I visited a firm that rents small robot arms to workshops for loading machines, gluing and packing. It wants a floor-standing six-axis industrial arm, 1,000 a year. Its customers are often new to robots, so arms get driven into their limits, washed down and moved every few weeks.

The arm must carry 4 kg at a reach of 596 mm, measured from the vertical turning axis to the wrist centre. Knocks and sudden loads put up to 120 N on the tool face in any direction, payload included. It runs two shifts a day.

It should turn at least 150° to either side of straight ahead, and bend the tool at least 100° either way. The three main axes need 300°/s, the three wrist axes 400°/s. It must return to a taught point within 0.05 mm, and hold its pose when the power goes.

Coolant and hoses are everywhere, so the arm must meet IP67. Two people lift it: 36 kg at most. It travels upright in a narrow case, so foot, shoulder and upper arm may be no more than 220 mm wide.

These interfaces are fixed:
- The stands take four M10 bolts on a 160 mm square.
- Tools fit the ISO 9409-1-31.5-4-M5 face.
- Grippers need four 4 mm air hoses at 5 bar and eight signal lines of 30 V and 0.5 A. All are brought from the back of the foot to within 200 mm of the wrist centre, inside the arm.
- The firm's separate cabinet feeds six servo axes at 200 V and has 24 V and 5 V outputs. It stays outside this job.

The firm's own mechanics must be able to reach every drive for adjustment with hand keys.

The maker is a machine-building shop. It has no furnace for large pieces, so any that need heat treatment must arrive treated.

---

**Carrying 4 kg out to 596 mm**

I split the reach first. Axis 2 sits 40 mm ahead of axis 1 and 342 mm above the floor. The upper arm is 275 mm long. The forearm runs 280 mm forward from a point 25 mm above axis 3. Stretched out, that gives 40 + 275 + √(280² + 25²) = 596 mm. The tool face is 73 mm further on.

The worst joint is axis 2, with a lever of 629 mm to the tool face. The payload alone gives 4 × 9.81 × 0.629 = 25 N m. With the links I estimate 66 N m, to be confirmed when the first arm is weighed. The 120 N knock gives 120 × 0.629 = 75 N m, or about 117 N m with the links. A 400 W motor gives 1.27 N m at 3,000 rpm. Through 100:1 and some 65% efficiency that is 82 N m continuous, with a peak of 178. Axis 2 holds both cases on torque.

The other joints, for the same 120 N:
- Axis 1 sees 120 × 0.669 = 80 N m sideways, against a peak of 98. It holds the knock, but has little left for accelerating a stretched arm.
- Axis 3 sees 120 × 0.354 = 42 N m plus about 11 from the links, against a peak of 74.
- Axes 4 and 5 see at most 120 × 0.073 = 9 N m, against peaks of 34 and 23.
- Axis 6 sees 120 × 0.020 = 2.4 N m if the knock lands on the tool face's rim, against a peak of 12.

The return accuracy settles the gearing. A planetary gearbox with one arc minute of backlash can lose 0.18 mm at 629 mm when the load reverses. I therefore buy strain wave reducers with crossed roller bearings: size 25 for axes 1 and 2, then 20, 17, 14 and 14. Toothed belts go ahead of the reducers, where their error is divided by the ratio. A slip of 0.1 mm on axis 2's 24 mm pulley radius becomes 0.03 mm at the tool.

All motors are bought servos with spring-applied 24 V brakes and absolute encoders, good for 6,000 rpm. Axis 2 at 355°/s needs 355 × 100 / 6 = 5,920 rpm.

**A shoulder inside 220 mm**

The obvious layout puts motor 2 in line with its axis. A braked 400 W motor is 110 mm long. Bolted to the far cheek, 55 mm from the middle, it ends at 165 mm. With 97 mm on the near side the shoulder would be 262 mm wide. Sunk into the arm's barrel instead, it would sit exactly where the harness has to enter. So I lay the motor across the shoulder, under the barrel, and belt it up to the axis on the far side.

A single-sided shoulder would be simpler, but the reducer's input shaft fills its centre and leaves the harness no way in along the axis. I use a fork. The reducer works against the far cheek. A hollow stub with a 42 mm bore runs in a 6810 bearing on the near side and passes the harness. A 75 N m side load over the 62 mm between reducer bearing and stub bearing puts 1.2 kN on each. Axis 3 repeats the layout with a 200 W motor in the arm's lower pod.

Motor 1 stands upright in the base, below the hollow reducer and to one side of its axis, ending 4 mm above the floor plate. Motor 4 lies low in the elbow.

Motor 6 could ride in the wrist. It is 40 mm square, though, and reducer 5 already starts 9.5 mm from the wrist's middle. It would also need wires across axis 5. I put motors 5 and 6 in the forearm. A belt and a pair of mitre gears take the drive through the wrist, so no wire crosses the last two axes. The price is that motor 6 also turns when axis 5 moves, and the controller must correct for that. Scoops in the forearm's throat let the wrist swing 119° either way.

**Links and small parts at 1,000 a year**

Most of the six links are hollow, with rooms behind their walls that no straight-drawn die can release. Milling the upper arm from solid would start from 392 × 150 × 130 mm, about 21 kg of aluminium. Sand casting round cores suits both the shape and the volume. I choose A356, delivered in T6 by the foundry. The pattern has 1.1° of draft, and machined faces carry 1.5 mm of stock. Strength is no problem in the upper arm's neck: axis 2's peak torque puts only about 3 MPa there, and sand-cast A356-T6 stands some 60 MPa in fatigue. Casting and stiffness set the walls.

Covers are A356 castings with 3.5 mm walls, because they take the knocks. Only over the forearm's pulleys and round the screw wells are they milled thinner. Shafts, stubs and bearing caps are turned from C45. Motor plates are laser-cut steel with slots that tension the belts.

Renters will hit the limits, so axes 1 to 5 have hard stops just past their ranges. On axis 2 a block sits on a 6 mm dowel: 178 N m / 0.0707 m = 2.5 kN, or 89 MPa in shear. Axis 4 has a sliding dog between polyurethane pads, meeting a steel key.

**Keeping water out and cables alive**

Every turning joint has a lip seal. Most round fixed joints have O-rings squeezed 20 to 23%, or liquid sealant where the face is too narrow for one. Most covers close on 1 mm foam in a 0.7 mm gap, set by lands under the screws, so nobody can over-tighten it. The shoulder covers have only four screws each. Two dowels hold each lower edge, and the foam there is 2 mm thick in a 1.3 mm gap.

One harness carries motor wires, encoder pairs, signal lines and hoses. It rises through a tube in reducer 1, through both stubs and through a 17 mm tube in reducer 4, and is tied in each link up to the forearm. At axis 1 the free length is 455 mm, so 170° is 374° a metre. At axis 4 only about 160 mm lies along the axis, which could see 170 / 0.16 = 1,060° a metre. I specify thin single screened pairs for that, but the hoses are my main worry.

**Building and reaching the drives**

Drive 1 is built on its deck and lowered into the base. The shoulder is screwed to it through a hatch. Upper arm, elbow and wrist each get their reducer on the bench, slide into their fork, and then receive input shaft and cap, followed by near-side support and motor (on the wrist, motor 5 goes in before the support). The forearm is screwed to reducer 4 through its throat. Harness, panels and covers follow. The foot's spot faces leave a low step close beside the drum. No deburring cutter reaches its edge, so that is scraped by hand.

Side covers open drives 2, 3, 5 and 6, and the elbow's rear cover opens drive 4. Drive 1's belt and tension screws are behind the floor plate.

**Against the brief**

- Payload and 120 N: met on torque, with axis 1 the tightest at 80 of 98 N m. The reducers' bearings are to be tested under the knock.
- Reach: met, 596 mm.
- Turning and tool bend: ±170° and ±119° as drawn. That the stronger stops leave 150° and 100° is still to be checked.
- Driven into the limits: missed. Axis 4's pads are sized for the 3 J of full speed, in 4 mm at 65 N m. A motor that still pushes with 34 N m adds about 34 × 0.004 / 0.045 = 3 J, so the pads and their travel must be worked out again with that. The stops of axes 1, 2, 3 and 5 take only the drives' peak torque.
- Speed: met. The main axes do 355°/s or more, the wrist axes 450°/s or more.
- Return within 0.05 mm: to be tested.
- Holding without power: every motor has a brake. Axis 2's must hold about 66 / 100 = 0.66 N m. To be tested.
- IP67: to be tested on every arm with a leak test.
- Mass: met, 32 kg against 36.
- Width: met, 196 mm from the zero-mark pads on the near side to the far side.
- Stand and tool face: met, with 11 mm holes on the 160 mm square and the ISO pattern.
- Cabinet: met on voltage, with 200 V motors, 24 V brakes and 5 V encoders. The firm must still say whether it can feed 2.8 A to axes 1 and 2, and three times that at peaks.
- Air and signals: met, ending at a plate on top of the forearm, with the furthest port about 165 mm from the wrist centre.
- Access with hand keys: met, but axis 1 only with the arm unbolted from its stand.
- Two shifts: missed at axis 3's rear fold, where the bundle bends to about 15 mm radius and I would like 21. Axis 3's rear stop must come earlier, at an angle to be found with a real bundle; that costs some room to work behind the arm. The rest is to be tested, hoses first, once the reducers' life and the motors' heat inside the closed castings are worked out for a real work cycle.

Two more risks stay open. Apart from axis 4's, the stops are sized for the drives' peak torque, not for a full-speed crash, so the controller's limits must act first. A beginner's crash could still break one and let the arm swing on, so axes 1, 2, 3 and 5 need buffers and stops that absorb full speed with 4 kg on the tool. Of these, only axis 3 has a buffer so far, a polyurethane cap 4 mm thick round its pin. The crash energy has to be worked out from the drawn links. On axis 1 the payload alone, at 5.14 m/s, brings ½ × 4 × 5.14² = 53 J; over 5° that is 600 N m against a peak of 98, so the buffers will take more travel than that. The castings also have heavy bosses fed through thin walls, so the first ones need an X-ray for voids.

I haven't drawn the stronger stops or axis 3's shorter fold in the model below. Both hold up its release, because the patterns of all links from base to forearm depend on them.

design.py (build123d, millimetres) builds the pieces and their assembly, and ends with product, the parts list, where each made piece names the folder of its shop programs. Its other words: bodies: what moves as one, the first standing still; joins: how the copies of a body hold; joints: a tree, each at 0 in the pose drawn; couples: gears, screws, belts and cables; order: each copy with the way it comes from, and how far; show: about six seconds of the product at work; stands: false if it is held, hung or bolted down; mounted: what a wall, door or bench holds; yearly: how many are made in a year; spec: the ratings, loads, sizes and flows of such a product; drives: what moves each axis; tools: tool points with their payload; harnesses: wires and cables with their ends, holds and runs, cut to length. Part 1 of 5:

FILE: design.py
"""Six-axis industrial arm, 4 kg payload, 596 mm reach.

The arm faces -x. Belts run on its far side (+y), the harness on its near side (-y).
Base and shoulder are drawn about axis 1 on the floor, the upper arm about axis 2,
the elbow about axis 3, forearm and wrist about axis 5.
"""
import math
from functools import cache
from typing import NamedTuple

from build123d import *

# ---- Axes
AXIS2_X, AXIS2_Z = -40, 342
ARM_LENGTH, ELBOW_RISE, FOREARM_LENGTH, TOOL_FACE = 275, 25, 280, 73
RANGES = {1: (-170, 170), 2: (-80, 144), 3: (-194, 54), 4: (-170, 170), 5: (-119, 119), 6: (-360, 360)}
POSE = {1: 0, 2: -15, 3: 20, 4: 0, 5: 15, 6: 0}  # forward and down from an upright arm and a level forearm
NEAR, FAR = -1, 1
SIDES = (NEAR, FAR)

# ---- Castings and covers
DRAFT, STOCK, ALLOWANCE = 1.1, 1.5, 4  # the last: stock with draft, and what stays of a runner
EDGE_BREAK = 0.3  # cut on the outer edges of machined faces, and left out of the solids
COVER_WALL, GASKET, FOAM = 3.5, 0.7, 1  # lands under the screws keep a gap in which the foam is squeezed 30%
BOSS_D, BOSS_PITCH, SCREW_WELL, WELL_FLARE = 12, 25, 8, 12

# ---- Base
FOOT_HALF, FOOT_TOP, FOOT_CORNER, FOOT_PITCH = 96, 20, 12, 160
FOOT_PAD_FROM, FOOT_RELIEF, FOOT_FLAT_AT, FOOT_FLAT_D = 53, 2.5, 87.5, 50
SIDE_PAD_HALF, SIDE_PAD_TOP, TRANSPORT_HOLES, FLOOR_EARTH = 36, 28, [(-25, 12.5), (25, 12.5)], (71, 11)
DRUM_FOOT_R, DRUM_R, BASE_TOP = 94, 97, 181
BOX_HALF, BOX_BOTTOM, BOX_KNEE, BOX_TOP, BOX_TOP_HALF, BOX_END = 60, 17, 144, 162.5, 50, 151
POST_X, POST_R, POST_TOP = 110, 12, 179
MARK_W, MARK_PAD_HALF, MARK_PAD_Y = 3.2, 8, 98.5
SUMP_Z, SUMP_SEAT, SUMP_T, SUMP_FROM, SUMP_TO, SUMP_HALF = 14.5, 5, 2.66, -58, 84, 50  # the opening under motor 1
SUMP_SCREWS = [(x, y) for x in (-52, 13, 78) for y in (-58, 58)]
EARTH_X, EARTH_Z, EARTH_PITCH = 120, 38, 12  # the earth bar: one screw for the supply's lug and one for each link's
EARTH_RING, EARTH_WASHER, EARTH_SPOT, EARTH_THREAD = 0.8, 0.5, 13, 8

# ---- Shoulder
SKIRT_BOTTOM, SKIRT_TOP = 182, 205
CONE_TOP_R, CONE_TOP = 57, 254
HEAD_R, HEAD_HALF, HEAD_EDGE = 64.5, 91, 24
SHOULDER_FORK, SHOULDER_SEAM = 48, 70
LEDGE_Z, LEDGE_GAP = SKIRT_TOP + 0.5, 0.6  # the covers run down to the skirt
SHOULDER_GASKET, SHOULDER_FOAM = 1.3, 2  # self-adhesive, and squeezed 35%
COVER_DOWELS, COVER_DOWEL_Y, COVER_DOWEL_HOLE = (-25, 25), 82, 4.2  # they stand in the ledge and hold the cover's lower edge on its gasket
LUG_R, LUG_HALF, LUG_TOP = 110, 7, 196
# height, front, rear, half width, radius of the flank, of the front corner, of the rear corner
SHOULDER_ROWS = [(198, -62, 65, 96.9, 97, 5, 5), (228, -62, 65, 96.3, 102, 7, 8), (257, -66, 61.5, 95, 116, 13, 14), (286, -77, 54, 93.5, 160, 21, 20),
                 (315, -88, 43.5, 92.3, 330, 27, 23), (344, -91, 31.5, 91.3, 900, 30, 24.5), (373, -84, 17, 90, 1500, 32, 28)]
BRIDGE_TILT, BRIDGE_DROP = 10, 69  # the fork's floor lies along the arm at -80 degrees

# ---- Upper arm
BARREL_R, BARREL_HALF = 65, 46.5
CHEEK_R, POD_X, POD_Z, POD_R = 52, 18, 124, 47
ARM_FORK, ARM_SEAM, ARM_HALF, ARM_EDGE, POD_HALF = 52.5, 75, 93, 16.5, 49.5
# circles x, z, radius that the outline wraps; a negative radius is a hollow
CHEEK = [(POD_X, POD_Z, POD_R), (-535.5, 146, 600), (0, ARM_LENGTH, CHEEK_R), (-209.5, 156, -180)]
# height, front, rear, half width, radius of the flank, of the front corner, of the rear corner
NECK_ROWS = [(8, -58, 57, 43, 4000, 6, 6), (34, -48, 58.5, 40.5, 4000, 6, 6), (60, -37.5, 60.5, 37.5, 4000, 6, 6), (86, -33, 62.5, 38, 4000, 6, 6),
             (108, -31.5, 63.5, 44, 4000, 6, 6), (130, -29, 63.5, 60, 4000, 6, 6)]  # the root is slim enough to clear the fork's floor
SADDLE_FRONT, ARM_SADDLE, SADDLE_REAR = (-50, 130, 6), (13, 151, 37), (76, 155.5, 6)  # it falls to both sides, where the rolled forearm folds in

# ---- Elbow
ELBOW_HALF, ELBOW_EDGE, ELBOW_FRONT = 50.5, 4, -88
BEAM_HALF = 47  # half the height of elbow and forearm where they meet
ELBOW_TOP, ELBOW_BOTTOM = ELBOW_RISE + BEAM_HALF, -52
CHIN_FROM, CHIN_TO = -69, -29
TAIL_X, TAIL_TILT = 51, 10  # the middle of the rear cover's seat, and its lean
# depth, reach upward, reach downward, half width, corner radius
TAIL_ROWS = [(-3, 64.5, 64, 50.7, 4), (4, 59, 61, 50, 6), (10.5, 49, 54, 47.5, 11), (16, 36, 44, 43.5, 15), (20, 21, 32, 37.5, 15), (22, 7, 19, 29, 11)]
TOP_PADS, TOP_PAD_PITCH = (-43, 6), 20

# ---- Forearm and wrist
FOREARM_ROOT, COLLAR_X, TAPER_X, NOSE_R = 191, 182.5, 104, 39
WRIST_FORK, FOREARM_SEAM, FOREARM_HALF, FOREARM_EDGE = 34, 46, 55, 6
THROAT_X, THROAT_CORNER, SCOOP_R, SCOOP_FROM = 41, 3, 37, 36
WRIST_R, WRIST_HALF, RING_R, WRIST_FRONT = 39, 32.5, 35, 46
WRIST_COLLAR, WRIST_NECK_R, WRIST_FLAT = 33.5, 30, 16  # where the collar ends; half the height of the flats at its sides

FLANGE_D, FLANGE_RECESS, FLANGE_PCD, FLANGE_BACK = 40, 20, 31.5, 61  # ISO 9409-1-31.5-4-M5
RING_BACK, RING_FACE, RING_STEP_R, RING_FRONT, RING_PCD = 56.5, 62.5, 27, 67, 63
RING_LONG = [quarter + 45 + lean for quarter in range(0, 360, 90) for lean in (-13, 13)]
PORT_X, PORT_LENGTH, PORT_WIDTH, PORT_T, PORT_BOSS = 148, 52, 40, 3, 6
PORT_SOCKET_X, AIR_PORTS = 10, [(x, y) for x in (-18, -6) for y in (-6, 6)]
PORT_SCREWS = [(x, y) for x in (-22, 22) for y in (-16, 16)]

# ---- Cover screws (x, z), the level of their seats, and the bracket bosses (x, z, level) of the near covers
SHOULDER_SCREWS, SHOULDER_SCREW_SEAT, SHOULDER_BOSSES = [(-72, 391), (11, 371), (41, 300), (-73, 293)], 77, (-21, 291, 97)
ARM_SCREWS = [(-13, 319), (-43, 258), (-27, 193), (-23, 126), (21, 83), (59, 125), (56, 205), (45, 284)]
ARM_SCREW_SEAT, ARM_BOSSES = 81, (10, 200, 97)
FOREARM_SCREWS = [(-34, 0), *[(x, sign * z) for x, z in ((13, 35.5), (78, 41), (176.5, 41.5)) for sign in SIDES]]
FOREARM_SCREW_SEAT, FOREARM_BOSSES = 49.5, (66.5, 14.5, 59)
TAIL_SCREWS, TAIL_SCREW_SEAT = [(u, y) for u in (-56, 56) for y in (-43.5, 43.5)], 3

# ---- Stops
BLOCK_R, BLOCK_HALF_ANGLE, BLOCK_SEAT, BLOCK_FACE = (66, 75.5), 12, 41, 55
BLOCK_SCREWS = [(-7.5, 70.3), (7.5, 70.3)]
BLOCK_DOWEL, BLOCK_DOWEL_DEPTH, BLOCK_ROOM = (0, 70.7), 7.5, 2.4  # the dowel takes the blow; room to the shoulder's raw faces
BUFFER_AT, BUFFER_D, BUFFER_H, BUFFER_SEAT = (-65, 8), 20, 12, 10
STOP_PIN_D, STOP_PIN_DEPTH, STOP_PIN_H = 12, 13, 9  # inside the buffer
# Axis 4: a dog on a slider in the forearm's root meets a key in the elbow. A pad at each end of the slider takes the 3 J of full speed in 4 mm, at 65 N m
DOG_AT, DOG_ANGLE, DOG_R, DOG_OUT = 38, 8.5, (40.3, 45.2), 3.6  # degrees from the forearm's underside; how far it stands out of the root
SLIDER_R, SLIDER_SHOE, SLIDER_DEPTH, SLIDER_PLAY, SLIDER_TRAVEL = (40.1, 49), 11, 15.5, 0.1, 7  # shoes and travel in degrees
PAD_SIZE, PAD_EDGE, PAD_PINCH = (8, 14, 10), 1, 0.1  # its cell leaves it room to bulge
LID_T, LID_SEAT, LID_SCREW_R, LID_EAR, LID_HALF_ANGLE = 2.66, 4, 53, 4.8, 64
TRACK_R, TRACK_DEPTH, STOP_KEY_R, STOP_KEY_H, STOP_KEY_SEAT = 45.6, 2.9, (42.5, 51), 12, 3.2
PINS, PIN_PRESS = {"mitre": (2, 12), "cover": (4, 28), "block": (6, 16)}, 0.012  # ISO 2338 m6, in reamed holes
OVERRUN = 1  # degrees from the end of a range to its hard stop

# ---- Rear panel, as (y, z)
PANEL_T = 4.76
PANEL_SCREWS = [*[(sign * y, z) for y, z in ((53.5, 23), (53.5, 89), (44, 156.5)) for sign in SIDES], (0, 23), (0, 156.5)]
CONNECTOR_Z, CONNECTOR_SCREWS = 65, [(y, z) for y in (-43, 43) for z in (-27.5, 27.5)]
PANEL_SOCKET, PANEL_UNIONS = (-33, 134), [(y, 134) for y in (-11, 5.5, 22, 38.5)]
BOARD_Z, BOARD_SIZE, BOARD_T, STANDOFF = 106, (86, 34), 1.6, 6
SEALING_RINGS, SEALING_RING_T, CONNECTOR_GASKET = {12: 15.5, 16: 20}, 1.5, (86, 48)  # DIN 7603, by thread
FITTING_LENGTH, UNION_BACK, SOCKET_BACK, LOCK_NUT_T = 13, 19, 10, 4
CONNECTOR_FLANGE, CONNECTOR_HIGH, CONNECTOR_BACK = 5, 29, 12
BOARD_HOLES = [(sign * x, y) for sign in SIDES for x, y in ((35, -13), (38, 13))]  # the lower studs are welded clear of the connector's threads
CELL_PEGS = [(-23.25, 13), (23.25, 1)]

# ---- Fasteners: pitch, clearance hole, head diameter, key
THREADS = {3: (0.5, 3.4, 5.5, 2.5), 4: (0.7, 4.5, 7, 3), 5: (0.8, 5.5, 8.5, 4), 8: (1.25, 9, 13, 6), 12: (1,), 16: (1.5,)}


class Motor(NamedTuple):
    """AC servo with a 24 V brake and a multi-turn encoder."""
    frame: float
    length: float
    flange: float
    pilot: float
    circle: float
    screw: int
    screws: int
    shaft: float
    shaft_length: float
    cap: float
    socket_face: float
    grams: int


class Hollow(NamedTuple):
    """Closed strain wave unit with a hollow input shaft; levels count from the seat of its flange."""
    size: int
    flange_d: float
    flange_t: float
    circle: float
    screw: int
    body: float
    depth: float
    face: float
    end: float
    bore: float
    shaft: float
    output_d: float
    output_circle: float
    input_d: float
    input_circle: float
    grams: tuple


class Hat(NamedTuple):
    """Open strain wave unit with a hat-shaped flexspline; levels count from the flexspline's flange."""
    size: int
    d: float
    ring: float
    circle: float
    screw: int
    screws: int
    hub_d: float
    hub_circle: float
    length: float
    pitch_d: float
    teeth_w: float
    pilot: float
    bore: float
    hub_from: float
    grams: tuple


class Fork(NamedTuple):
    """A joint between two cheeks, as levels in y: the inner link's face, the cheek's inner pad and outer seat, the cap's top, the belt."""
    hat: Hat
    face: float
    pad: float
    seat: float
    cap: float
    belt: float
    inner: str
    outer: str


class Drive(NamedTuple):
    watts: int
    pitch: int
    motor_teeth: int
    input_teeth: int
    belt_teeth: int
    reduction: int
    rated: float
    peak: float
    speed: int


# ---- Drives
MOTORS = {400: Motor(60, 110, 7, 50, 70, 5, 4, 14, 24, 22, 17, 1550), 200: Motor(60, 92, 7, 50, 70, 5, 4, 14, 24, 22, 17, 1150),
          100: Motor(40, 84, 5, 30, 46, 4, 2, 8, 13, 18, 10, 560), 50: Motor(40, 72, 5, 30, 46, 4, 2, 8, 13, 18, 10, 450)}
DRIVES = {1: Drive(400, 5, 24, 38, 54, 50, 39, 98, 440), 2: Drive(400, 5, 24, 30, 73, 80, 82, 178, 355), 3: Drive(200, 5, 24, 24, 84, 80, 34, 74, 440),
          4: Drive(100, 3, 26, 36, 65, 50, 15, 34, 490), 5: Drive(50, 3, 24, 24, 110, 80, 7.8, 23, 450), 6: Drive(50, 3, 24, 24, 80, 50, 3.7, 12, 720)}
HOLLOWS = {1: Hollow(25, 115, 9, 102, 4, 90, 27.5, 21, 33.5, 29, 35, 76, 57, 42, 35.5, (1428, 420, 200)),
           4: Hollow(17, 84, 7, 74, 3, 64, 28.5, 20, 35.5, 19, 24, 54, 40, 32, 25.5, (680, 200, 120))}
FORKS = {2: Fork(Hat(25, 110, 22, 102, 4, 12, 85, 77, 34, 63.5, 9, 68, 14, 12, (700, 450, 160)), BARREL_HALF, 47.5, 55, 60, 71.5, "6800", "6001"),
         3: Fork(Hat(20, 90, 15.5, 84, 3, 12, 70, 62, 28, 50.8, 8, 54, 14, 10, (400, 310, 100)), 50, 51, 58.5, 63.5, 75, "6800", "6001"),
         5: Fork(Hat(14, 70, 14.5, 64, 3, 8, 50, 44, 23.5, 35.6, 6, 38, 8, 8.5, (240, 130, 40)), WRIST_HALF, 33, 37.5, 39.5, 46.6, "686", "686")}
BEARINGS = {"686": (6, 13, 5), "6800": (10, 19, 5), "6001": (12, 28, 8), "6707": (35, 44, 5), "6810": (50, 65, 7)}
SEALS = {1: (125, 140, 7), 2: (85, 112, 6), 3: (70, 92, 5), 4: (64, 76, 5), 5: (50, 72, 4), 6: (40, 47, 4), "stub": (55, 68, 5), "hub": (35, 42, 4),
         "6001": (12, 22, 5), "686": (6, 12, 2), "cross shaft": (8, 15, 3)}  # the input shafts' go by the bearing beside them
CIRCLIPS = {28: (1.2, 29.4, 2.9, 4.8), 13: (1, 13.6, 1.3, 0)}  # by bore: thickness, groove, width, height of the lugs
O_RINGS = {"deck": (159, 2), "stub": (55, 1.5), "reducer 4": (64, 1.5), "reducer 6": (48, 1.5), "output ring": (47, 1.5), "tube 1": (46, 2), "tube 4": (30, 2)}
O_GROOVES = {1.5: (1.15, 2), 2: (1.55, 2.7)}  # depth and width by cord: squeezed 23%, filled 77%
GLAND_ANGLE, GLAND_EDGE = 20, 0.2  # the lead-in of ISO 3601-2 in the castings, and the radius of its edges
GLAND_LEADS, GLAND_DEPTHS = {1.5: 1, 2: 1.25}, {1.5: 2.2, 2: O_GROOVES[2][1]}  # by cord: the cone opens wider than the free ring, which seals below it
SLEEVE_WALL, SLEEVE_LENGTH = 0.3, 8
RAMP_ANGLE, COLLAR_RAMP, HUB_RAMP = 30, 4, 2.6  # the cones that open the lips of axes 1 and 5
# by pitch: width, land inside the pitch line, back outside it, groove width, groove depth, pulley flange
BELTS = {5: (9, 0.57, 1.17, 3.2, 2.2, 1.2), 3: (6, 0.38, 0.8, 2, 1.28, 0.8)}
TOOTH_TIPS, PULLEY_HUBS, INPUT_BORES = {5: 0.5, 3: 0.3}, {5: 6, 3: 0}, {5: 11, 3: 6}  # by pitch: HTD tip radius; hub length and bore of a driven pulley
PULLEYS = {(5, 24, 14): 30, (5, 24, 11): 32, (5, 30, 11): 50, (3, 26, 8): 9, (3, 24, 8): 7, (3, 24, 6): 7}  # grams by pitch, teeth and bore
PULLEY_ROOM, PULLEY_ROOM_R = 1.3, 17  # milled into the forearm's covers
KEYS = {6: (2, 6, 1.2, 1), 8: (2, 6, 1.2, 1), 11: (4, 14, 2.5, 1.8), 14: (5, 14, 3, 2.3)}  # DIN 6885 A by shaft: side, length, depth in shaft and hub
SET_SCREWS, MOTOR_SHOULDER = {3: 4, 4: 6}, 4.8  # length by thread; the step on a motor's shaft
PLATE_T = 4.76
TENSION, LEAD = 3, 0.5  # length of the motor plates' slots, lead-in
PLAY, END_PLAY = 0.02, 0.4  # of pilots and floating rings (g6); at a floating ring's shoulder
PRESS, SMALL_PRESS, BOND = 0.035, 0.012, 0.025  # in castings: the stop pin; small outer rings (N6), tight to 74 C; the gap for retaining compound round thin rings
LIGHT_PRESS, GRIP, SLIP = 0.008, 0.005, 0.01  # outer rings in steel (M6); fixed inner rings (k5); the other ring of each bearing slides (G6, g5)
MITRE_MODULE, MITRE_TEETH, MITRE_BACK, MITRE_PIN = 0.8, 18, 16, 12
SHIM = (6, 8, 0.5)  # behind each mitre gear: chosen from 0.3 to 0.7, in steps of 0.02, for a backlash of 0.03 to 0.08
MITRE_BEARING = MITRE_BACK + SHIM[2]
WAVE_D, WAVE_T, WAVE_FITTED, WAVE_FREE = (10, 12.8), 0.2, 1.3, 2.6  # a wave spring takes up each mitre shaft's stack and draws the gear on to its shim
WAVE_TURNS, WAVES, WAVE_NEWTONS = 3, 3.5, 32  # wound crest to crest; waves a turn; force as fitted
STUB_FLANGE, STUB_CIRCLE, STUB_BORE, STUB_BEARING = 76, 66, 42, 6  # the last: the bearing's depth under the link's face
STUB_PAD, STUB_T = 4, 4  # the pad keeps the stub's screw holes blind
INSERT_D, INSERT_LENGTH = 5, 4.3  # steel threads for reducer 3 in the elbow's thin wall
DECK_D, DECK_SEAT, DECK_SCREW_SEAT, DECK_BOTTOM, DECK_CIRCLE, POST_CIRCLE = 184, 165, 173, 156, 170, 104
REDUCER1_Z, BELT1_Z, PLATE1_Z, HUB1_T = 168.5, 133, 124, 6.5
REDUCER4_X, BELT4_X, PLATE4_X, HUB4_T = -78, -30.5, -25, 8
RIB_Y, RIB_TOP, RIB_CORNER = (8, 20), -11, 5  # the elbow's rib for motor plate 4; its round corner stays clear of the belt
MOTOR2_DROP, MOTOR4_Y, MOTOR5_Z, MOTOR6_Z = 105, -12, -20, 4
TUBES = {1: (27, 23.5, 46, 50, 72), 4: (17.9, 17, 30, 34, 86)}  # outside, bore, head, flange, length past the output face
TUBE_FLANGE, TUBE_SOCKET, TUBE_PRESS, HEAD_FLARE = (1.6, 3), 12, 0.03, 1.5
MOUTH_D, MOUTH_SOCKET, MOUTH_FLARE = 25, 9, 3
CARTRIDGE_D, CARTRIDGE_SEAT, CARTRIDGE_END, CARTRIDGE_FLANGE, CARTRIDGE_T, CARTRIDGE_CIRCLE = 16, 37.5, 41, 30, 2, 23
HUB_SPIGOT, HUB_CIRCLE, HUB_BEARING, HUB_FLOOR, CROSS_COLLAR = 18, 26, 37.5, 40.5, 37
RETAINER_R, RETAINER_FROM, RETAINER_T, RETAINER_CIRCLE, RETAINER_SCREW = (20.6, 26), 55, 1.52, 54, 105  # holds the support bearing of axis 5
FLAT_UNIT_PILOT, GENERATOR6_KEY, FLANGE_SCREW_CIRCLE, FLANGE_FLOOR = 48, 50, 14, 65
CAPS, THROAT_CAP_X, HATCH_X, HATCH_PROUD = {"throat": (50, 4), "hatch": (70, 7)}, 60.5, 28.5, 2  # the throat's cap lies below the scoops, which are the stops of axis 5
BRACKET_T, BRACKET_W, BRACKET_FOOT, BRACKET_BEND, BRACKET_HOLES = 1.52, 16, 12, 1.5, [(7.5, -4), (7.5, 4)]
BRACKET_REACH, BRACKET_CORNER, TIE_SLOT = {"short": 17, "middle": 38, "long": 75, "tail": 10.5}, 2, (7, 2.5)
ROOF_BOSS_X, ROOF_BOSS_Y, ROOF_BOSS_Z = 14, (-32.5, 6), 61.5  # under the elbow's roof, for the tail bracket and the earth screw
CORE_PEG = 20

# ---- Frames
X, Y, Z = Vector(1, 0, 0), Vector(0, 1, 0), Vector(0, 0, 1)
SLOPE = math.tan(math.radians(DRAFT))
ON, UNDER = (Align.CENTER, Align.CENTER, Align.MIN), (Align.CENTER, Align.CENTER, Align.MAX)
FLOOR = Location()
AXIS2 = Pos(AXIS2_X, 0, AXIS2_Z)
AXIS3 = Pos(0, 0, ARM_LENGTH)
ARM = AXIS2 * Rot(0, -POSE[2], 0)
ELBOW = ARM * AXIS3 * Rot(0, -POSE[3], 0)
FOREARM = ELBOW * Pos(-FOREARM_LENGTH, 0, ELBOW_RISE)
WRIST = FOREARM * Rot(0, -POSE[5], 0)
BRIDGE = AXIS2 * Rot(0, -BRIDGE_TILT, 0) * Pos(0, 0, -BRIDGE_DROP)
HATCH = BRIDGE * Pos(HATCH_X, 0, 0)
TAIL = Pos(TAIL_X, 0, (ELBOW_TOP + ELBOW_BOTTOM) / 2) * Rot(0, 90 - TAIL_TILT, 0)


def spot(frame, *point):
    return (frame * Pos(*point)).position


def way(frame, direction=Z):
    return spot(frame, direction) - frame.position


def facing(point, out, across=None):
    """A frame at point whose z is out."""
    return Plane(point, x_dir=across or (Z if abs(out.X) > 0.99 else X), z_dir=out).location


def polar(radius, angle):
    return radius * math.cos(math.radians(angle)), radius * math.sin(math.radians(angle))


# ---- Sketches and plain bodies
def wrap(circles, inset=0):
    """The face inside the lines that run anticlockwise from circle to circle (x, y, radius)."""
    circles = [(Vector(x, y), r - inset) for x, y, r in circles]
    normals = [math.degrees(math.atan2((b - a).Y, (b - a).X) - math.acos((r - s) / (b - a).length)) for (a, r), (b, s) in zip(circles, circles[1:] + circles[:1])]
    arcs = []
    for (centre, r), start, end in zip(circles, normals[-1:] + normals, normals):
        turn = (end - start) % 360 if r > 0 else -((start - end) % 360)
        arcs.append([centre + polar(r, start + turn * part) for part in (0, 0.5, 1)])
    with BuildSketch() as sketch:
        with BuildLine():
            for arc, following in zip(arcs, arcs[1:] + arcs[:1]):
                ThreePointArc(*arc)
                Line(arc[2], following[0])
        make_face()
    return sketch.face()


def corners(*points):
    """The circles that round an anticlockwise polygon of corners (x, y, radius)."""
    circles = []
    for before, (x, y, r), after in zip(points[-1:] + points, points, points[1:] + points[:1]):
        a, b = ((Vector(p[0], p[1]) - (x, y)).normalized() for p in (before, after))
        centre = Vector(x, y) + (a + b) * (r / abs(a.cross(b).Z))
        circles.append((centre.X, centre.Y, r if b.cross(a).Z > 0 else -r))
    return circles


def oblong(x0, x1, y0, y1, r):
    return corners((x0, y0, r), (x1, y0, r), (x1, y1, r), (x0, y1, r))


def slab(circles, *levels):
    """A side outline (x, z) lofted straight through levels (y, inset)."""
    with BuildPart() as part:
        loft([Plane.XZ.offset(-y) * wrap(circles, inset) for y, inset in levels], ruled=True)
    return part.part


def drafted(circles, half, inset=0, edge=0):
    """A side outline drawn to both sides with draft from the parting at y = 0; edge rounds its rims."""
    with BuildPart() as part:
        extrude(Plane.XZ * wrap(circles, inset - SLOPE * half), amount=half, taper=DRAFT)
        if edge:
            fillet(part.faces().sort_by(Axis.Y)[0].edges(), edge)
        mirror(about=Plane.XZ)
    return part.part


def turned(*profile):
    """A closed profile of (radius, z) or (radius, z, corner radius), revolved about z."""
    with BuildPart() as part:
        with BuildSketch(Plane.XZ) as sketch:
            with BuildLine():
                Polyline(*[p[:2] for p in profile], close=True)
            make_face()
            for r, z, corner in (p for p in profile if len(p) == 3):
                fillet(sketch.vertices().sort_by_distance((r, z, 0))[0], corner)
        revolve(axis=Axis.Z)
    return part.part


def block(x0, x1, y0, y1, z0, z1):
    return Solid.make_box(x1 - x0, abs(y1 - y0), z1 - z0, Plane((x0, min(y0, y1), z0)))


def stud(x, z, d, root, tip, draft=2):
    """A cast boss along y, d across at its tip and wider toward its root."""
    high = abs(tip - root)
    return Solid.make_cone(d / 2 + high * math.tan(math.radians(draft)), d / 2, high, Plane((x, root, z), x_dir=Z, z_dir=Y * (tip - root)))


def blend(part, body, radius, above=-1000):
    """Joins a body to the part that is being built, with a fillet where they meet."""
    add(body)
    fillet([edge for edge in part.edges(Select.NEW) if (edge @ 0.5).Z > above], radius)


def section(z, front, rear, half, flank, front_r, rear_r):
    """A level section of a neck: drafted front and rear, crowned flanks, round corners."""
    centre = Vector((front + rear) / 2, half - flank, z)
    ends = []
    for x, r, sign in ((front, front_r, -1), (rear, rear_r, 1)):
        normal, along = Vector(sign, SLOPE).normalized(), Vector(-sign * SLOPE, 1).normalized()
        start = Vector(x, 0, z) - normal * r - centre
        middle = centre + start + along * (math.sqrt(start.dot(along) ** 2 - start.dot(start) + (flank - r) ** 2) - start.dot(along))
        out = (middle - centre).normalized()
        ends.append([Vector(x, 0, z), middle + normal * r, middle + (normal + out).normalized() * r, middle + out * r])
    a, b = ends
    runs = [a[:2], a[1:], [a[3], centre + Y * flank, b[3]], b[:0:-1], b[1::-1]]
    runs += [[Vector(p.X, -p.Y, p.Z) for p in run[::-1]] for run in runs[::-1]]
    return Face(Wire([Edge.make_line(*run) if len(run) == 2 else Edge.make_three_point_arc(*run) for run in runs]))


def neck(rows, wall=0):
    with BuildPart() as part:
        loft([section(z, front + wall, rear - wall, half - wall, flank - wall, max(a - wall, 2), max(b - wall, 2)) for z, front, rear, half, flank, a, b in rows])
    return part.part


def circle_of(d, count, start=0, centre=(0, 0)):
    return [(centre[0] + x, centre[1] + y) for x, y in (polar(d / 2, start + 360 * k / count) for k in range(count))]


def sector(r0, r1, start, end, corner, centre=(0, 0)):
    """The circles that outline part of a ring, anticlockwise from start to end."""
    def at(r, angle, sign):
        return (*polar(r, angle + sign * math.degrees(math.asin(corner / r))), corner)
    low, high = r0 + corner + 0.02, r1 - corner + 0.02
    return [(x + centre[0], y + centre[1], r) for x, y, r in (at(low, start, 1), at(high, start, 1), (0, 0, r1), at(high, end, -1), at(low, end, -1), (0, 0, -r0))]


def rod(d, start, end, frame=FLOOR):
    return frame * Solid.make_cylinder(d / 2, abs(end - start), Plane.XY.offset(min(start, end)))


def across(x, z):
    """A frame on the crosswise line through (x, z), with its z along +y."""
    return facing((x, 0, z), Y)


# ---- Machined features
class Cut(NamedTuple):
    how: str
    name: str
    at: list
    d: float
    top: float
    floor: float
    cored: float = 0
    island: float = 0
    through: bool = False
    lead: bool = True
    cone: float = 0


def ramp_rise(length):
    return length * math.tan(math.radians(RAMP_ANGLE))


def gland_rise(length):
    return length * math.tan(math.radians(GLAND_ANGLE))


def gland_size(ring):
    bore, cord = O_RINGS[ring]
    return bore + 2 * O_GROOVES[cord][0], O_GROOVES[cord][1]


class Side:
    """The features that are cut from one side of a piece. Levels count along the frame's z, toward the tool."""

    def __init__(self, name, frame, flip=1):
        self.name, self.frame, self.flip, self.cuts = name, frame, flip, []

    def note(self, how, name, at, *sizes, **more):
        self.cuts.append(Cut(how, name, [(p[0], p[1] * self.flip, *p[2:]) for p in at][::self.flip], *sizes, **more))

    def face(self, name, x0, x1, y0, y1, level, stock=ALLOWANCE):
        self.note("face", name, oblong(x0, x1, y0, y1, 1), 0, level + stock, level)

    def lands(self, at, screw, level, gap=GASKET):
        """Sinks a face for its gasket, and leaves a land under each screw."""
        self.note("lands", "bed of the gasket", at, THREADS[screw][2], level, level - gap)

    def pocket(self, name, circles, top, floor):
        self.note("pocket", name, circles, 0, top, floor)

    def slot(self, name, start, end, width, top, floor):
        self.note("slot", name, [start, end], width, top, floor)

    def recess(self, name, at, d, top, floor, **more):
        self.note("recess", name, at, d, top, floor, **more)

    def seat(self, name, at, d, top, floor, **more):
        """A bored seat with a lead-in."""
        self.note("seat", name, at, d, top, floor, **more)

    def gland(self, ring, at, top, cored=0):
        """The step for an O-ring at the mouth of a bore, with a cone that squeezes the ring on its way in; gives the level of its floor."""
        cord = O_RINGS[ring][1]
        floor = top - GLAND_DEPTHS[cord]
        self.note("gland", "step for the O-ring", at, gland_size(ring)[0], top, floor, cored=cored, cone=GLAND_LEADS[cord])
        return floor

    def back(self, name, at, d, level, bore):
        """A face that looks away from the tool, reached through a bore."""
        self.note("back", name, at, d, level, level - 3, cored=bore)

    def ramp(self, name, at, d, top, floor):
        """The cone on a collar's end, over which a seal's lip slides."""
        self.note("ramp", name, at, d, top, floor)

    def spot(self, name, at, d, top, floor):
        self.note("spot", name, at, d, top, floor)

    def sink(self, name, at, d, top):
        """The chamfer at a hole's mouth."""
        self.note("sink", name, at, d, top, top - d / 2)

    def drill(self, name, at, d, top, floor, through=True):
        self.note("drill", name, at, d, top, floor, through=through)

    def ream(self, name, at, d, top, floor, through=True):
        self.note("ream", name, at, d, top, floor, through=through)

    def tap(self, name, at, size, top, floor, through=False):
        self.note("tap", name, at, size, top, floor, through=through)


def flank_side(side):
    """The near or far side of a link; its points are (x, z)."""
    return Side("near side" if side == NEAR else "far side", facing((0, 0, 0), Y * side), -side)


def machine(sides):
    """Cuts the features into the part that is being built."""
    for side in sides:
        for cut in side.cuts:
            mouth, depth = side.frame * Pos(0, 0, cut.top), cut.top - cut.floor
            if cut.how in ("face", "pocket", "slot"):
                outline = [(*p, cut.d / 2) for p in cut.at] if cut.how == "slot" else cut.at
                extrude(mouth * wrap(outline), amount=depth, dir=-way(mouth), mode=Mode.SUBTRACT)
                continue
            if cut.how == "lands":
                bed = Face(Wire.make_circle(500), [Pos(*p) * Wire.make_circle(cut.d / 2) for p in cut.at])
                extrude(mouth * bed, amount=depth, dir=-way(mouth), mode=Mode.SUBTRACT)
                continue
            r, inner = cut.d / 2, cut.island / 2
            profile = [(inner, 0), (inner, -depth), (r, -depth), (r, 0)]
            if cut.how == "seat" and cut.lead:
                profile[3:] = [(r, -LEAD), (r + LEAD, 0)]
            if cut.how == "gland":
                rim = r + gland_rise(cut.cone)
                profile = [*profile[1:3], (r, -cut.cone, GLAND_EDGE), (rim, 0, GLAND_EDGE), (rim + LEAD, 0), (rim + LEAD, LEAD), (0, LEAD)]
            if cut.how == "sink":
                del profile[2]
            if cut.how == "ramp":
                profile = [(r - ramp_rise(depth), 0), (r + ramp_rise(1), -depth - 1), (r + ramp_rise(1), 0)]
            if cut.how == "tap":  # the tap runs out of a through hole, and its drill goes further still
                pitch = THREADS[cut.d][0]
                tip, drilled = (depth + 2 * pitch, depth + 3.6 * pitch) if cut.through else (depth, depth + 2 * pitch)
                profile[1:3] = [(0, -drilled), (r - pitch / 2, -drilled), (r - pitch / 2, -tip), (r, -tip)]
            hole = turned(*profile)
            with Locations(*[mouth * Pos(*p) for p in cut.at]):
                add(hole, mode=Mode.SUBTRACT)


# ---- Where the drives lie
def pitch_r(teeth, pitch):
    return teeth * pitch / (2 * math.pi)


def belt_span(axis):
    """The distance between the pulleys at which the belt is taut."""
    drive = DRIVES[axis]
    r1, r2 = pitch_r(drive.input_teeth, drive.pitch), pitch_r(drive.motor_teeth, drive.pitch)
    free = drive.belt_teeth * drive.pitch - math.pi * (r1 + r2)
    return (free + math.sqrt(free ** 2 - 8 * (r1 - r2) ** 2)) / 4


def leg(axis, other):
    return math.sqrt(belt_span(axis) ** 2 - other ** 2)


REDUCER1 = Pos(0, 0, REDUCER1_Z)
REDUCER4 = facing((REDUCER4_X, 0, ELBOW_RISE), -X)
AXIS6 = facing((0, 0, 0), -X)
PANEL = facing((BOX_END, 0, 0), X, Y)
PORT = Pos(PORT_X, 0, BEAM_HALF)
ROOT = facing((FOREARM_ROOT, 0, 0), X, -Z)
# The seat of each earth lug, with x the way its wire leaves: on the links, and on the bar in the base.
BONDS = {"shoulder": facing((14, -61, 302), -Y, -X), "upper arm": facing((44, -65, 180), -Y, -X),
         "elbow": facing((ROOF_BOSS_X, 0, ROOF_BOSS_Z), X, Y), "forearm": facing((161, -40, -28), -Y, Z)}
EARTHS = {name: facing((EARTH_X, (k - 2) * EARTH_PITCH, EARTH_Z), X, Z) for k, name in enumerate(["supply", *BONDS])}
# Each motor's flange, with z along its shaft; its plate has the same frame.
MOUNTS = {1: Pos(belt_span(1), 0, PLATE1_Z - PLATE_T),
          2: AXIS2 * Rot(0, -BRIDGE_TILT, 0) * facing((leg(2, MOTOR2_DROP), FORKS[2].seat, -MOTOR2_DROP), Y),
          3: facing((POD_X, FORKS[3].seat, ARM_LENGTH - leg(3, POD_X)), Y, Z),
          4: facing((PLATE4_X + PLATE_T, MOTOR4_Y, ELBOW_RISE - leg(4, MOTOR4_Y)), -X),
          5: facing((leg(5, MOTOR5_Z), FORKS[5].seat, MOTOR5_Z), Y),
          6: facing((leg(6, MOTOR6_Z), -FORKS[5].seat, MOTOR6_Z), -Y)}
POSTS = circle_of(POST_CIRCLE, 4, 45)
# outline, the middles of the slots, their direction, their screw
PLATES = {1: ([*[(x - belt_span(1), y, 9) for x, y in POSTS], (24.5, -24.5, 6), (24.5, 24.5, 6)], [(x - belt_span(1), y) for x, y in POSTS], 0, 5),
          2: ([(24.5, -24.5, 5.5), (24.5, 24.5, 5.5), (-39, 21, 8), (-54, 2, 8), (-39, -22, 8)], [(-39, 20), (-54, 2), (-39, -18)], 66, 5),
          3: ([(40, -22, 8), (40, 22, 8), (-24.5, 24.5, 5.5), (-41.5, 4, -7.5), (-36.3, -9, 6.2), (-24.5, -24.5, 5.5)], [(39, -20), (39, 14), (-36, -9)], -7, 4),  # hollowed round the boss of the cover's lowest screw
          4: (corners((-20, -20, 4), (66.5, -20, 2), (66.5, -7, 2), (34.5, -7, 4), (21, 29.5, 3), (-20, 29.5, 6)), [(-11.5, 24.5), (8.5, 24.5)], 0, 4),
          5: (oblong(-34, 34, -20.5, 20.5, 4), [(-27.5, 15), (27.5, -15)], 0, 4),
          6: (oblong(-34, 34, -20.5, 20.5, 4), [(-27.5, 1), (27.5, -15)], 0, 4)}
PLATE6 = MOUNTS[6] * Pos(0, 0, PLATE_T) * Rot(180, 0, 0)  # the plate of motor 5, turned over
# Each cable bracket's foot, with y along the harness.
BRACKETS = {"base": ("long", facing((7, -36, PLATE1_Z - PLATE_T), -Z, X + Y)),
            "shoulder": ("short", facing((-47, -58, 286), -Y)),
            "upper arm": ("short", facing((-3, -FORKS[3].seat, 150), -Y)),
            "elbow": ("short", facing((PLATE4_X + PLATE_T, -19, 32), X, -Y)),
            "tail": ("tail", facing((ROOF_BOSS_X, -25, ROOF_BOSS_Z - BRACKET_HOLES[0][0]), X, Z)),
            "forearm": ("middle", facing((158, -FORKS[5].seat - BRACKET_T, 8), Y, -Z))}


def seen(side, frame, points):
    """Points (x, y, ...) of another frame as a side takes them."""
    moved = [spot(side.frame.inverse() * frame, p[0], p[1], 0) for p in points]
    turn = round(way(side.frame).dot(way(frame))) * side.flip
    return [(q.X, q.Y * side.flip, *p[2:]) for p, q in zip(points, moved)][::turn]


def grown(circles, by):
    return [(x, y, r + by) for x, y, r in circles]


def stretched(circles, angle, by):
    """An outline drawn out both ways along a direction."""
    along, middle = Vector(polar(1, angle)), wrap(circles).center()
    moved = [Vector(x, y) + along * math.copysign(by, (Vector(x, y) - middle).dot(along)) for x, y, _ in circles]
    return [(p.X, p.Y, r) for p, (_, _, r) in zip(moved, circles)]


# ---- The skin: each link and cover as one solid; stock is what a casting carries on faces that are machined
def end_cut(frame, stock, half=50):
    """All that lies beyond an end face; as cast, the face has draft to both sides."""
    edge, low = half + 10, stock - SLOPE * 10
    with BuildPart() as part:
        with BuildSketch(Plane.YZ):
            Polygon((-edge, low), (0, stock + SLOPE * half), (edge, low), (edge, 70), (-edge, 70), align=None)
        extrude(amount=100, both=True)
    return frame * part.part


def foot(stock):
    rise, top = SLOPE * FOOT_HALF, FOOT_TOP + 0.5
    with BuildPart() as part:
        with BuildSketch(Plane.XY.offset(-10)) as plan:
            Polygon(*[(sign * (FOOT_HALF + (0 if y else rise)), sign * y) for sign in (1, -1) for y in (-FOOT_HALF, 0, FOOT_HALF)], align=None)
            fillet([v for v in plan.vertices() if abs(v.Y) > 1], FOOT_CORNER)
        extrude(amount=40)
        with BuildSketch(Plane.YZ):
            Polygon((-FOOT_HALF, -stock), (0, -stock - rise), (FOOT_HALF, -stock), (FOOT_HALF, top), (0, top + rise), (-FOOT_HALF, top), align=None)
        extrude(amount=110, both=True, mode=Mode.INTERSECT)
        split(bisect_by=Plane.XZ)
        fillet([edge for edge in part.edges() if edge.center().Z > FOOT_TOP and edge.center().Y < -1], 1.5)
        mirror(about=Plane.XZ)
    return part.part


def box_flank():
    return [(BOX_HALF, BOX_BOTTOM, 4), (BOX_HALF, BOX_KNEE, 10), (BOX_TOP_HALF, BOX_TOP, 5)]


def stop_post(stock):
    """It stands on the rear box, and is blended into it."""
    post, root = [(80, 0, POST_R + 3), (POST_X, 0, POST_R + 1.5)], Plane.XY.offset(BOX_TOP - 3)
    with BuildPart() as part:
        extrude(root * wrap(post, -5), amount=3.4)
        extrude(root * wrap(post), amount=POST_TOP + stock - BOX_TOP + 3, taper=4)
        fillet([edge for edge in part.edges(Select.NEW) if (edge @ 0.5).Z > BOX_TOP], 3)
    return part.part


def base_skin(stock=0):
    box = corners((0, BOX_BOTTOM - SLOPE * BOX_HALF, 40), *box_flank(), (0, BOX_TOP + SLOPE * BOX_TOP_HALF, 40), *[(-y, z, r) for y, z, r in box_flank()[::-1]])
    with BuildPart() as part:
        extrude(Plane.YZ.offset(40) * wrap(box), amount=BOX_END + 5 - 40)
        blend(part, Rot(0, 0, 180) * turned((0, 5), (DRUM_FOOT_R - 0.3, 5), (DRUM_R + 0.1, BASE_TOP + 5), (0, BASE_TOP + 5)), 5)
        add([end_cut(Pos(0, 0, BASE_TOP), stock, DRUM_R + 2), end_cut(facing((BOX_END, 0, BOX_TOP / 2), X), stock, BOX_HALF)], mode=Mode.SUBTRACT)
        add([foot(stock), turned((0, 10), (DRUM_FOOT_R + 1.6, 10), (DRUM_FOOT_R + 1.6, FOOT_TOP + 2.8), (DRUM_FOOT_R - 0.5, FOOT_TOP + 5.5), (0, FOOT_TOP + 5.5))])
        add(drafted(oblong(-SIDE_PAD_HALF, SIDE_PAD_HALF, 10, SIDE_PAD_TOP, 3), FOOT_HALF))
        add([slab(oblong(60, FOOT_HALF, 10, FOOT_TOP + 5.5, 3), (side * (BOX_HALF - 0.5), 0), (side * (BOX_HALF + 1.6), 2.6)) for side in SIDES])  # the drum's bead runs on along the box
        add(stop_post(stock))
        add(slab([(0, BASE_TOP - 7, MARK_PAD_HALF), (7, BASE_TOP + stock - 1.1, 1), (-7, BASE_TOP + stock - 1.1, 1)], (-DRUM_FOOT_R, -0.5), (-MARK_PAD_Y, 0.5)))
    return part.part


def shoulder_head(wall=0):
    r, half, edge = HEAD_R - wall, HEAD_HALF - wall, HEAD_EDGE - wall
    rim = r - SLOPE * (half - SHOULDER_FORK)
    return AXIS2 * facing((0, 0, 0), Y, -Z) * turned((0, -half), (rim, -half, edge), (r + SLOPE * SHOULDER_FORK, 0), (rim, half, edge), (0, half))


@cache
def shoulder_tower(wall=0):
    """The shoulder above its skirt, covers and all; with wall, the room inside the covers."""
    with BuildPart() as part:
        add(neck(SHOULDER_ROWS, wall * 1.06))
        if wall:
            add(shoulder_head(wall))
        else:
            blend(part, shoulder_head(), 40)
    return part.part


def shoulder_skirt(stock=0):
    """The ring on axis 1 with its stop lug and zero mark; it rises to a ledge under each cover."""
    low = SKIRT_BOTTOM - stock
    with BuildPart() as part:
        add(rod(2 * DRUM_R, low - 3, SKIRT_TOP + 0.5 + stock, Rot(0, 0, 180)))
        add([end_cut(facing((0, 0, SKIRT_BOTTOM), -Z), stock, DRUM_R), block(-100, 100, -SHOULDER_SEAM, SHOULDER_SEAM, SKIRT_TOP - 4, CONE_TOP)], mode=Mode.SUBTRACT)
        add([slab(oblong(-90, 90, SKIRT_TOP + 0.4 + stock, CONE_TOP, 3), (side * 60, 0), (side * 100, -0.8)) for side in SIDES], mode=Mode.SUBTRACT)
        add(drafted(corners((-LUG_R, low - 1, 2), (-90, low - 1, 2), (-90, LUG_TOP + 2, 2), (-LUG_R, LUG_TOP - 1, 2)), LUG_HALF, edge=1.5))
        add(slab(corners((-MARK_PAD_HALF, low + 0.6, 0.8), (MARK_PAD_HALF, low + 0.6, 0.8), (MARK_PAD_HALF, low + 13, 3), (-MARK_PAD_HALF, low + 13, 3)), (-DRUM_FOOT_R, -0.5), (-MARK_PAD_Y, 0.5)))
    return part.part


def shoulder_skin(stock=0):
    """The tower between its covers, blended into the cone that rises from the skirt."""
    wide = DRUM_R + (DRUM_R - CONE_TOP_R) / (CONE_TOP - SKIRT_TOP) * 5
    between = block(-120, 120, -SHOULDER_SEAM - stock, SHOULDER_SEAM + stock, 0, 500)
    with BuildPart() as part:
        add(shoulder_tower() & between)
        blend(part, Rot(0, 0, 90) * turned((0, SKIRT_TOP - 5), (wide, SKIRT_TOP - 5), (CONE_TOP_R, CONE_TOP), (0, CONE_TOP)) & between, 4, above=SKIRT_TOP + 7)
        add(Rot(0, 0, 180) * turned((DRUM_R - 1.9, SKIRT_TOP + 2.5), (DRUM_R, SKIRT_TOP - 2.5, 6), (DRUM_R, 0), (120, 0), (120, SKIRT_TOP + 2.5)), mode=Mode.SUBTRACT)
        add(shoulder_skirt(stock))
    return part.part


def shoulder_gap():
    """The room between the shoulder's cheeks."""
    knee, tail = spot(BRIDGE, -11, 0, 0), spot(BRIDGE, 120, 0, 0)
    return drafted(corners((-125, 262, 8), (-76, 235, 8), (knee.X, knee.Z, 12), (tail.X, tail.Z, 8), (40, 430, 20), (-125, 430, 20)), SHOULDER_FORK, SLOPE * SHOULDER_FORK, 4)


def arm_skin(stock=0):
    half = BARREL_HALF + stock
    with BuildPart() as part:
        add(neck(NECK_ROWS).split(Plane.XZ))
        blend(part, drafted(CHEEK, ARM_SEAM + stock).split(Plane.XZ), 6)
        blend(part, facing((0, 0, 0), -Y, -Z) * turned((0, 0), (BARREL_R + SLOPE * half / 2, 0), (BARREL_R - SLOPE * half / 2, half), (0, half)), 4)
        mirror(about=Plane.XZ)
    return part.part


def arm_gap():
    """The room between the arm's cheeks, over the saddle of the motor pod."""
    x, z, r = ARM_SADDLE
    with BuildPart() as gap:
        add(drafted([SADDLE_FRONT, (x, z, -r), SADDLE_REAR, (0, ARM_LENGTH, CHEEK_R + 12)], ARM_FORK, edge=4.5))
        add(rod(STUB_FLANGE + 4, -FORKS[3].face - 1.5, -ARM_SEAM, across(0, ARM_LENGTH)), mode=Mode.SUBTRACT)  # under the stub's screws
    return gap.part

ELBOW_PROFILE = [(ELBOW_FRONT - 9, ELBOW_RISE - BEAM_HALF, 5), (CHIN_FROM, ELBOW_RISE - BEAM_HALF, 8), (CHIN_TO, ELBOW_BOTTOM, 25),
                 (80, ELBOW_BOTTOM, 5), (80, ELBOW_TOP, 5), (ELBOW_FRONT - 9, ELBOW_TOP, 5)]


def elbow_skin(stock=0):
    with BuildPart() as part:
        add(drafted(corners(*ELBOW_PROFILE), ELBOW_HALF, edge=ELBOW_EDGE))
        add([end_cut(TAIL, stock), end_cut(facing((ELBOW_FRONT, 0, ELBOW_RISE), -X), stock)], mode=Mode.SUBTRACT)
    return part.part


def tail_skin(wall=0):
    """The elbow's rear cover over its seat at z = 0."""
    with BuildPart() as part:
        loft([Pos(0, 0, z - wall * k / 5) * wrap(oblong(-up, down, -half, half, max(r, wall + 1.5)), wall * (1.2 - 0.03 * k * k)) for k, (z, up, down, half, r) in enumerate(TAIL_ROWS)])
    return part.part


def forearm_outline(end, corner):
    return [(0, 0, NOSE_R), (TAPER_X, 300 - BEAM_HALF, 300), (end - corner, corner - BEAM_HALF, corner), (end - corner, BEAM_HALF - corner, corner), (TAPER_X, BEAM_HALF - 300, 300)]


def forearm_skin(stock=0):
    with BuildPart() as part:
        add(drafted(forearm_outline(FOREARM_ROOT + 12, 5), ELBOW_HALF, edge=2.8))
        add(end_cut(facing((FOREARM_ROOT, 0, 0), X), stock), mode=Mode.SUBTRACT)
        add([slab(oblong(-60, COLLAR_X - stock, -70, 70, 3), (side * (FOREARM_SEAM + stock), 0), (side * 60, -1)) for side in SIDES], mode=Mode.SUBTRACT)
    return part.part


def scoops(wall=0):
    """Room for the output ring at both ends of axis 5's travel."""
    r = SCOOP_R + wall
    return [Rot(0, angle - 90, 0) * Rot(0, 0, 180 * (angle > 0)) * turned((0, 0), (r - 5, 0), (r - 5, SCOOP_FROM - 8), (r, SCOOP_FROM), (r, 90), (0, 90)) for angle in RANGES[5]]


def wrist_gap():
    with BuildPart() as part:
        add(drafted(oblong(-60, THROAT_X, -110, 110, 8), WRIST_FORK, edge=THROAT_CORNER))
        add(scoops())
    return part.part


def wrist_skin(stock=0):
    half, front = WRIST_HALF + stock, WRIST_FRONT + 5
    with BuildPart() as part:
        add(facing((0, 0, 0), -X, -Z) * turned((0, 0), (WRIST_NECK_R, 0), (WRIST_NECK_R, WRIST_COLLAR - 2.5), (RING_R - 0.5, WRIST_COLLAR), (RING_R - 0.5, front), (0, front)))
        add(drafted(oblong(-front, 0, -WRIST_FLAT, WRIST_FLAT, 1), half))
        add(end_cut(facing((-WRIST_FRONT, 0, 0), -X), stock, RING_R), mode=Mode.SUBTRACT)
        add(block(-60, 60, -half, half, -60, 60), mode=Mode.INTERSECT)
        add(facing((0, 0, 0), Y) * turned((0, -half), (WRIST_R - SLOPE * half, -half), (WRIST_R, 0), (WRIST_R - SLOPE * half, half), (0, half)))
        add([drafted(oblong(-36, -25, 20, 36.5, 1), 12), drafted(oblong(-27.5, -23, 20, 37.7, 0.6), 12)])  # pad and ledge for the zeroing gauge of axis 6
    return part.part


def lid(circles, seam, top, edge, side, inset=0):
    """A side cover's solid, from its seam out to its flat, with a round edge."""
    with BuildPart() as part:
        extrude(Plane.XZ.offset(seam) * wrap(circles, inset), amount=top - seam, taper=1.5)
        fillet(part.faces().sort_by(Axis.Y)[0].edges(), edge)
        if side == FAR:
            mirror(about=Plane.XZ, mode=Mode.REPLACE)
    return part.part


def forearm_lid(side, seam, wall=0):
    """A forearm cover's solid: it sinks toward the collar, and ends square there."""
    top = FOREARM_HALF - wall
    with BuildPart() as part:
        add(lid(forearm_outline(FOREARM_ROOT + 12, 12), seam, top, FOREARM_EDGE - wall, side, wall))
        with BuildSketch():
            with BuildLine():
                end = COLLAR_X - 0.6 - wall
                ThreePointArc((125, side * (top + 0.4)), (155, side * (top - 0.7)), (end - 0.3, side * (top - 2.8)))
                Polyline((end - 0.3, side * (top - 2.8)), (end + 0.1, side * 38), (220, side * 38), (220, side * 60), (125, side * 60), (125, side * (top + 0.4)))
            make_face()
        extrude(amount=60, both=True, mode=Mode.SUBTRACT)
    return part.part


def casting(pattern, cores, sides):
    with BuildPart() as part:
        add(pattern)
        for core in cores:
            add(core, mode=Mode.SUBTRACT)
        machine(sides)
    return part.part


def cheek_core(outline, side, floor, seam, screws, pads, inset=0):
    """The core of a cheek's open side, with its print, the bosses of the cover screws and the pads on its floor."""
    with BuildPart() as core:
        add(slab(outline, (side * floor, inset + 2), (side * (floor + 2), inset), (side * (seam + STOCK - 0.5), inset), (side * (seam + 14), inset + 0.6)))
        add([stud(x, z, 10.6, side * (seam + 15), side * (floor - 1), 1.5) for x, z in screws], mode=Mode.SUBTRACT)
        add(pads, mode=Mode.SUBTRACT)
    return core.part


def reducer_core(fork, x=0, z=0):
    """The core of the recess in which a fork joint's reducer lies."""
    r, floor, boss = fork.hat.d / 2 - 2, fork.pad - fork.hat.length + STOCK, BEARINGS[fork.inner][1] / 2 + 5.5
    return across(x, z) * turned((0, floor + 6.5), (boss, floor + 6.5), (boss, floor), (r, floor, 3), (r, fork.face + STOCK), (r - 0.6, fork.face + 16), (0, fork.face + 16))


def reducer_seats(far, axis):
    fork, centre = FORKS[axis], [(0, 0)]
    hat, (_, seal_d, seal_w), (_, bearing_d, bearing_w) = fork.hat, SEALS[axis], BEARINGS[fork.inner]
    floor = fork.pad - hat.length
    far.seat("lip seal", centre, seal_d, fork.face, fork.face - seal_w, cored=hat.d - 4)
    far.recess("top of the bearing boss", centre, bearing_d + 13, floor + 9, floor + 6.5)
    far.seat("reducer", centre, hat.d, fork.face - seal_w, floor, cored=hat.d - 4, island=bearing_d + 8)
    far.seat("inner bearing", centre, bearing_d - SMALL_PRESS, floor + 6.5, floor + 6.5 - bearing_w)
    far.recess("relief under the inner ring", centre, bearing_d - 3, floor + 1.5, floor + 0.5)
    far.tap("reducer", circle_of(hat.circle, hat.screws, 180 / hat.screws), INSERT_D if axis == 3 else hat.screw, floor, floor - {2: 10, 3: 4.5, 5: 6.5}[axis], through=axis != 5)


def stub_seats(near, fork):
    (_, seal_d, _), (_, bearing_d, bearing_w) = SEALS["stub"], BEARINGS["6810"]
    near.seat("lip seal", [(0, 0)], seal_d, fork.face, fork.face - 5.3, cored=bearing_d - 4)
    near.seat("support bearing", [(0, 0)], bearing_d + BOND, fork.face - 5.3, fork.face - STUB_BEARING - bearing_w, cored=bearing_d - 4)


def cheek_seats(near, far, fork, centre):
    hat = fork.hat
    far.recess("seat of the bearing cap", [centre], hat.hub_d + 4, fork.seat + 3, fork.seat, cored=hat.pilot - 4)
    far.seat("bearing cap", [centre], hat.pilot, fork.seat, fork.pad - 2, cored=hat.pilot - 4, through=True)
    far.back("pad of the circular spline", [centre], hat.hub_d + 7, fork.pad, hat.pilot)
    far.drill("circular spline", circle_of(hat.hub_circle, hat.screws, 180 / hat.screws, centre), THREADS[hat.screw][1], fork.seat, fork.pad)
    if near:
        seat, bore = fork.seat + STUB_PAD, SEALS["stub"][0]
        near.recess("seat of the stub", [centre], STUB_FLANGE + 3, seat + 3, seat, cored=bore - 4)
        near.seat("stub", [centre], bore, near.gland("stub", [centre], seat, bore - 4), fork.pad, cored=bore - 4, through=True)
        near.tap("stub", circle_of(STUB_CIRCLE, 6, 0, centre), 4, seat, seat - 7.1)


def stub_pad(fork, x, z):
    return stud(x, z, STUB_FLANGE, -fork.seat, -fork.seat - STUB_PAD - STOCK, 40)


def core_pegs(fork, seam, *points):
    """The tapered prints on which the two cheeks' cores are pasted, each from its own side."""
    return [stud(x, z, CORE_PEG, side * fork.seat, side * seam, 5) for x, z in points for side in SIDES]


def fork_core(gap, fork, seam, x, z, near_bore, reliefs=(), pad=STUB_PAD):
    """The core between two cheeks, with the cored bores and the pad for the circular spline."""
    with BuildPart() as core:
        add([gap, *reliefs])
        add(rod(fork.hat.hub_d + 3, fork.pad - STOCK, fork.pad + 5, across(x, z)), mode=Mode.SUBTRACT)
        add([rod(fork.hat.pilot - 4, 0, fork.seat + STOCK, across(x, z)), rod(near_bore, 0, -fork.seat - STOCK - pad, across(x, z))])
        add(core_pegs(fork, seam, (x, z)))
    return core.part


def earth_boss(link, floor):
    x, y, z = BONDS[link].position
    return stud(x, z, EARTH_SPOT - 2, -floor, y - STOCK)


def earth_seat(near, link, through=False):
    """A bare spot and a thread for a link's earth lug."""
    x, y, z = BONDS[link].position
    near.recess("earth lug", [(x, z)], EARTH_SPOT, STOCK + 0.5 - y, -y)
    near.tap("earth screw", [(x, z)], 4, -y, -y - EARTH_THREAD, through)


def plate_seat(side, axis, frame, top, wall):
    outline, slots, angle, screw = PLATES[axis]
    level = spot(side.frame.inverse() * MOUNTS[axis], 0, 0, 0).Z
    side.pocket("motor plate", seen(side, frame, stretched(grown(outline, 0.8), angle, TENSION / 2)), top, abs(level))
    side.tap("motor plate", seen(side, frame, slots), screw, abs(level), wall, through=True)


def motor_middle(axis):
    return MOUNTS[axis].position.X, MOUNTS[axis].position.Z


def motor_window(axis, start, end):
    half = MOTORS[DRIVES[axis].watts].frame / 2 + 1.8
    with BuildPart() as window:
        extrude(MOUNTS[axis] * Pos(0, 0, start) * wrap(stretched(oblong(-half, half, -half, half, 5), PLATES[axis][2], TENSION / 4)), amount=end - start)
    return window.part
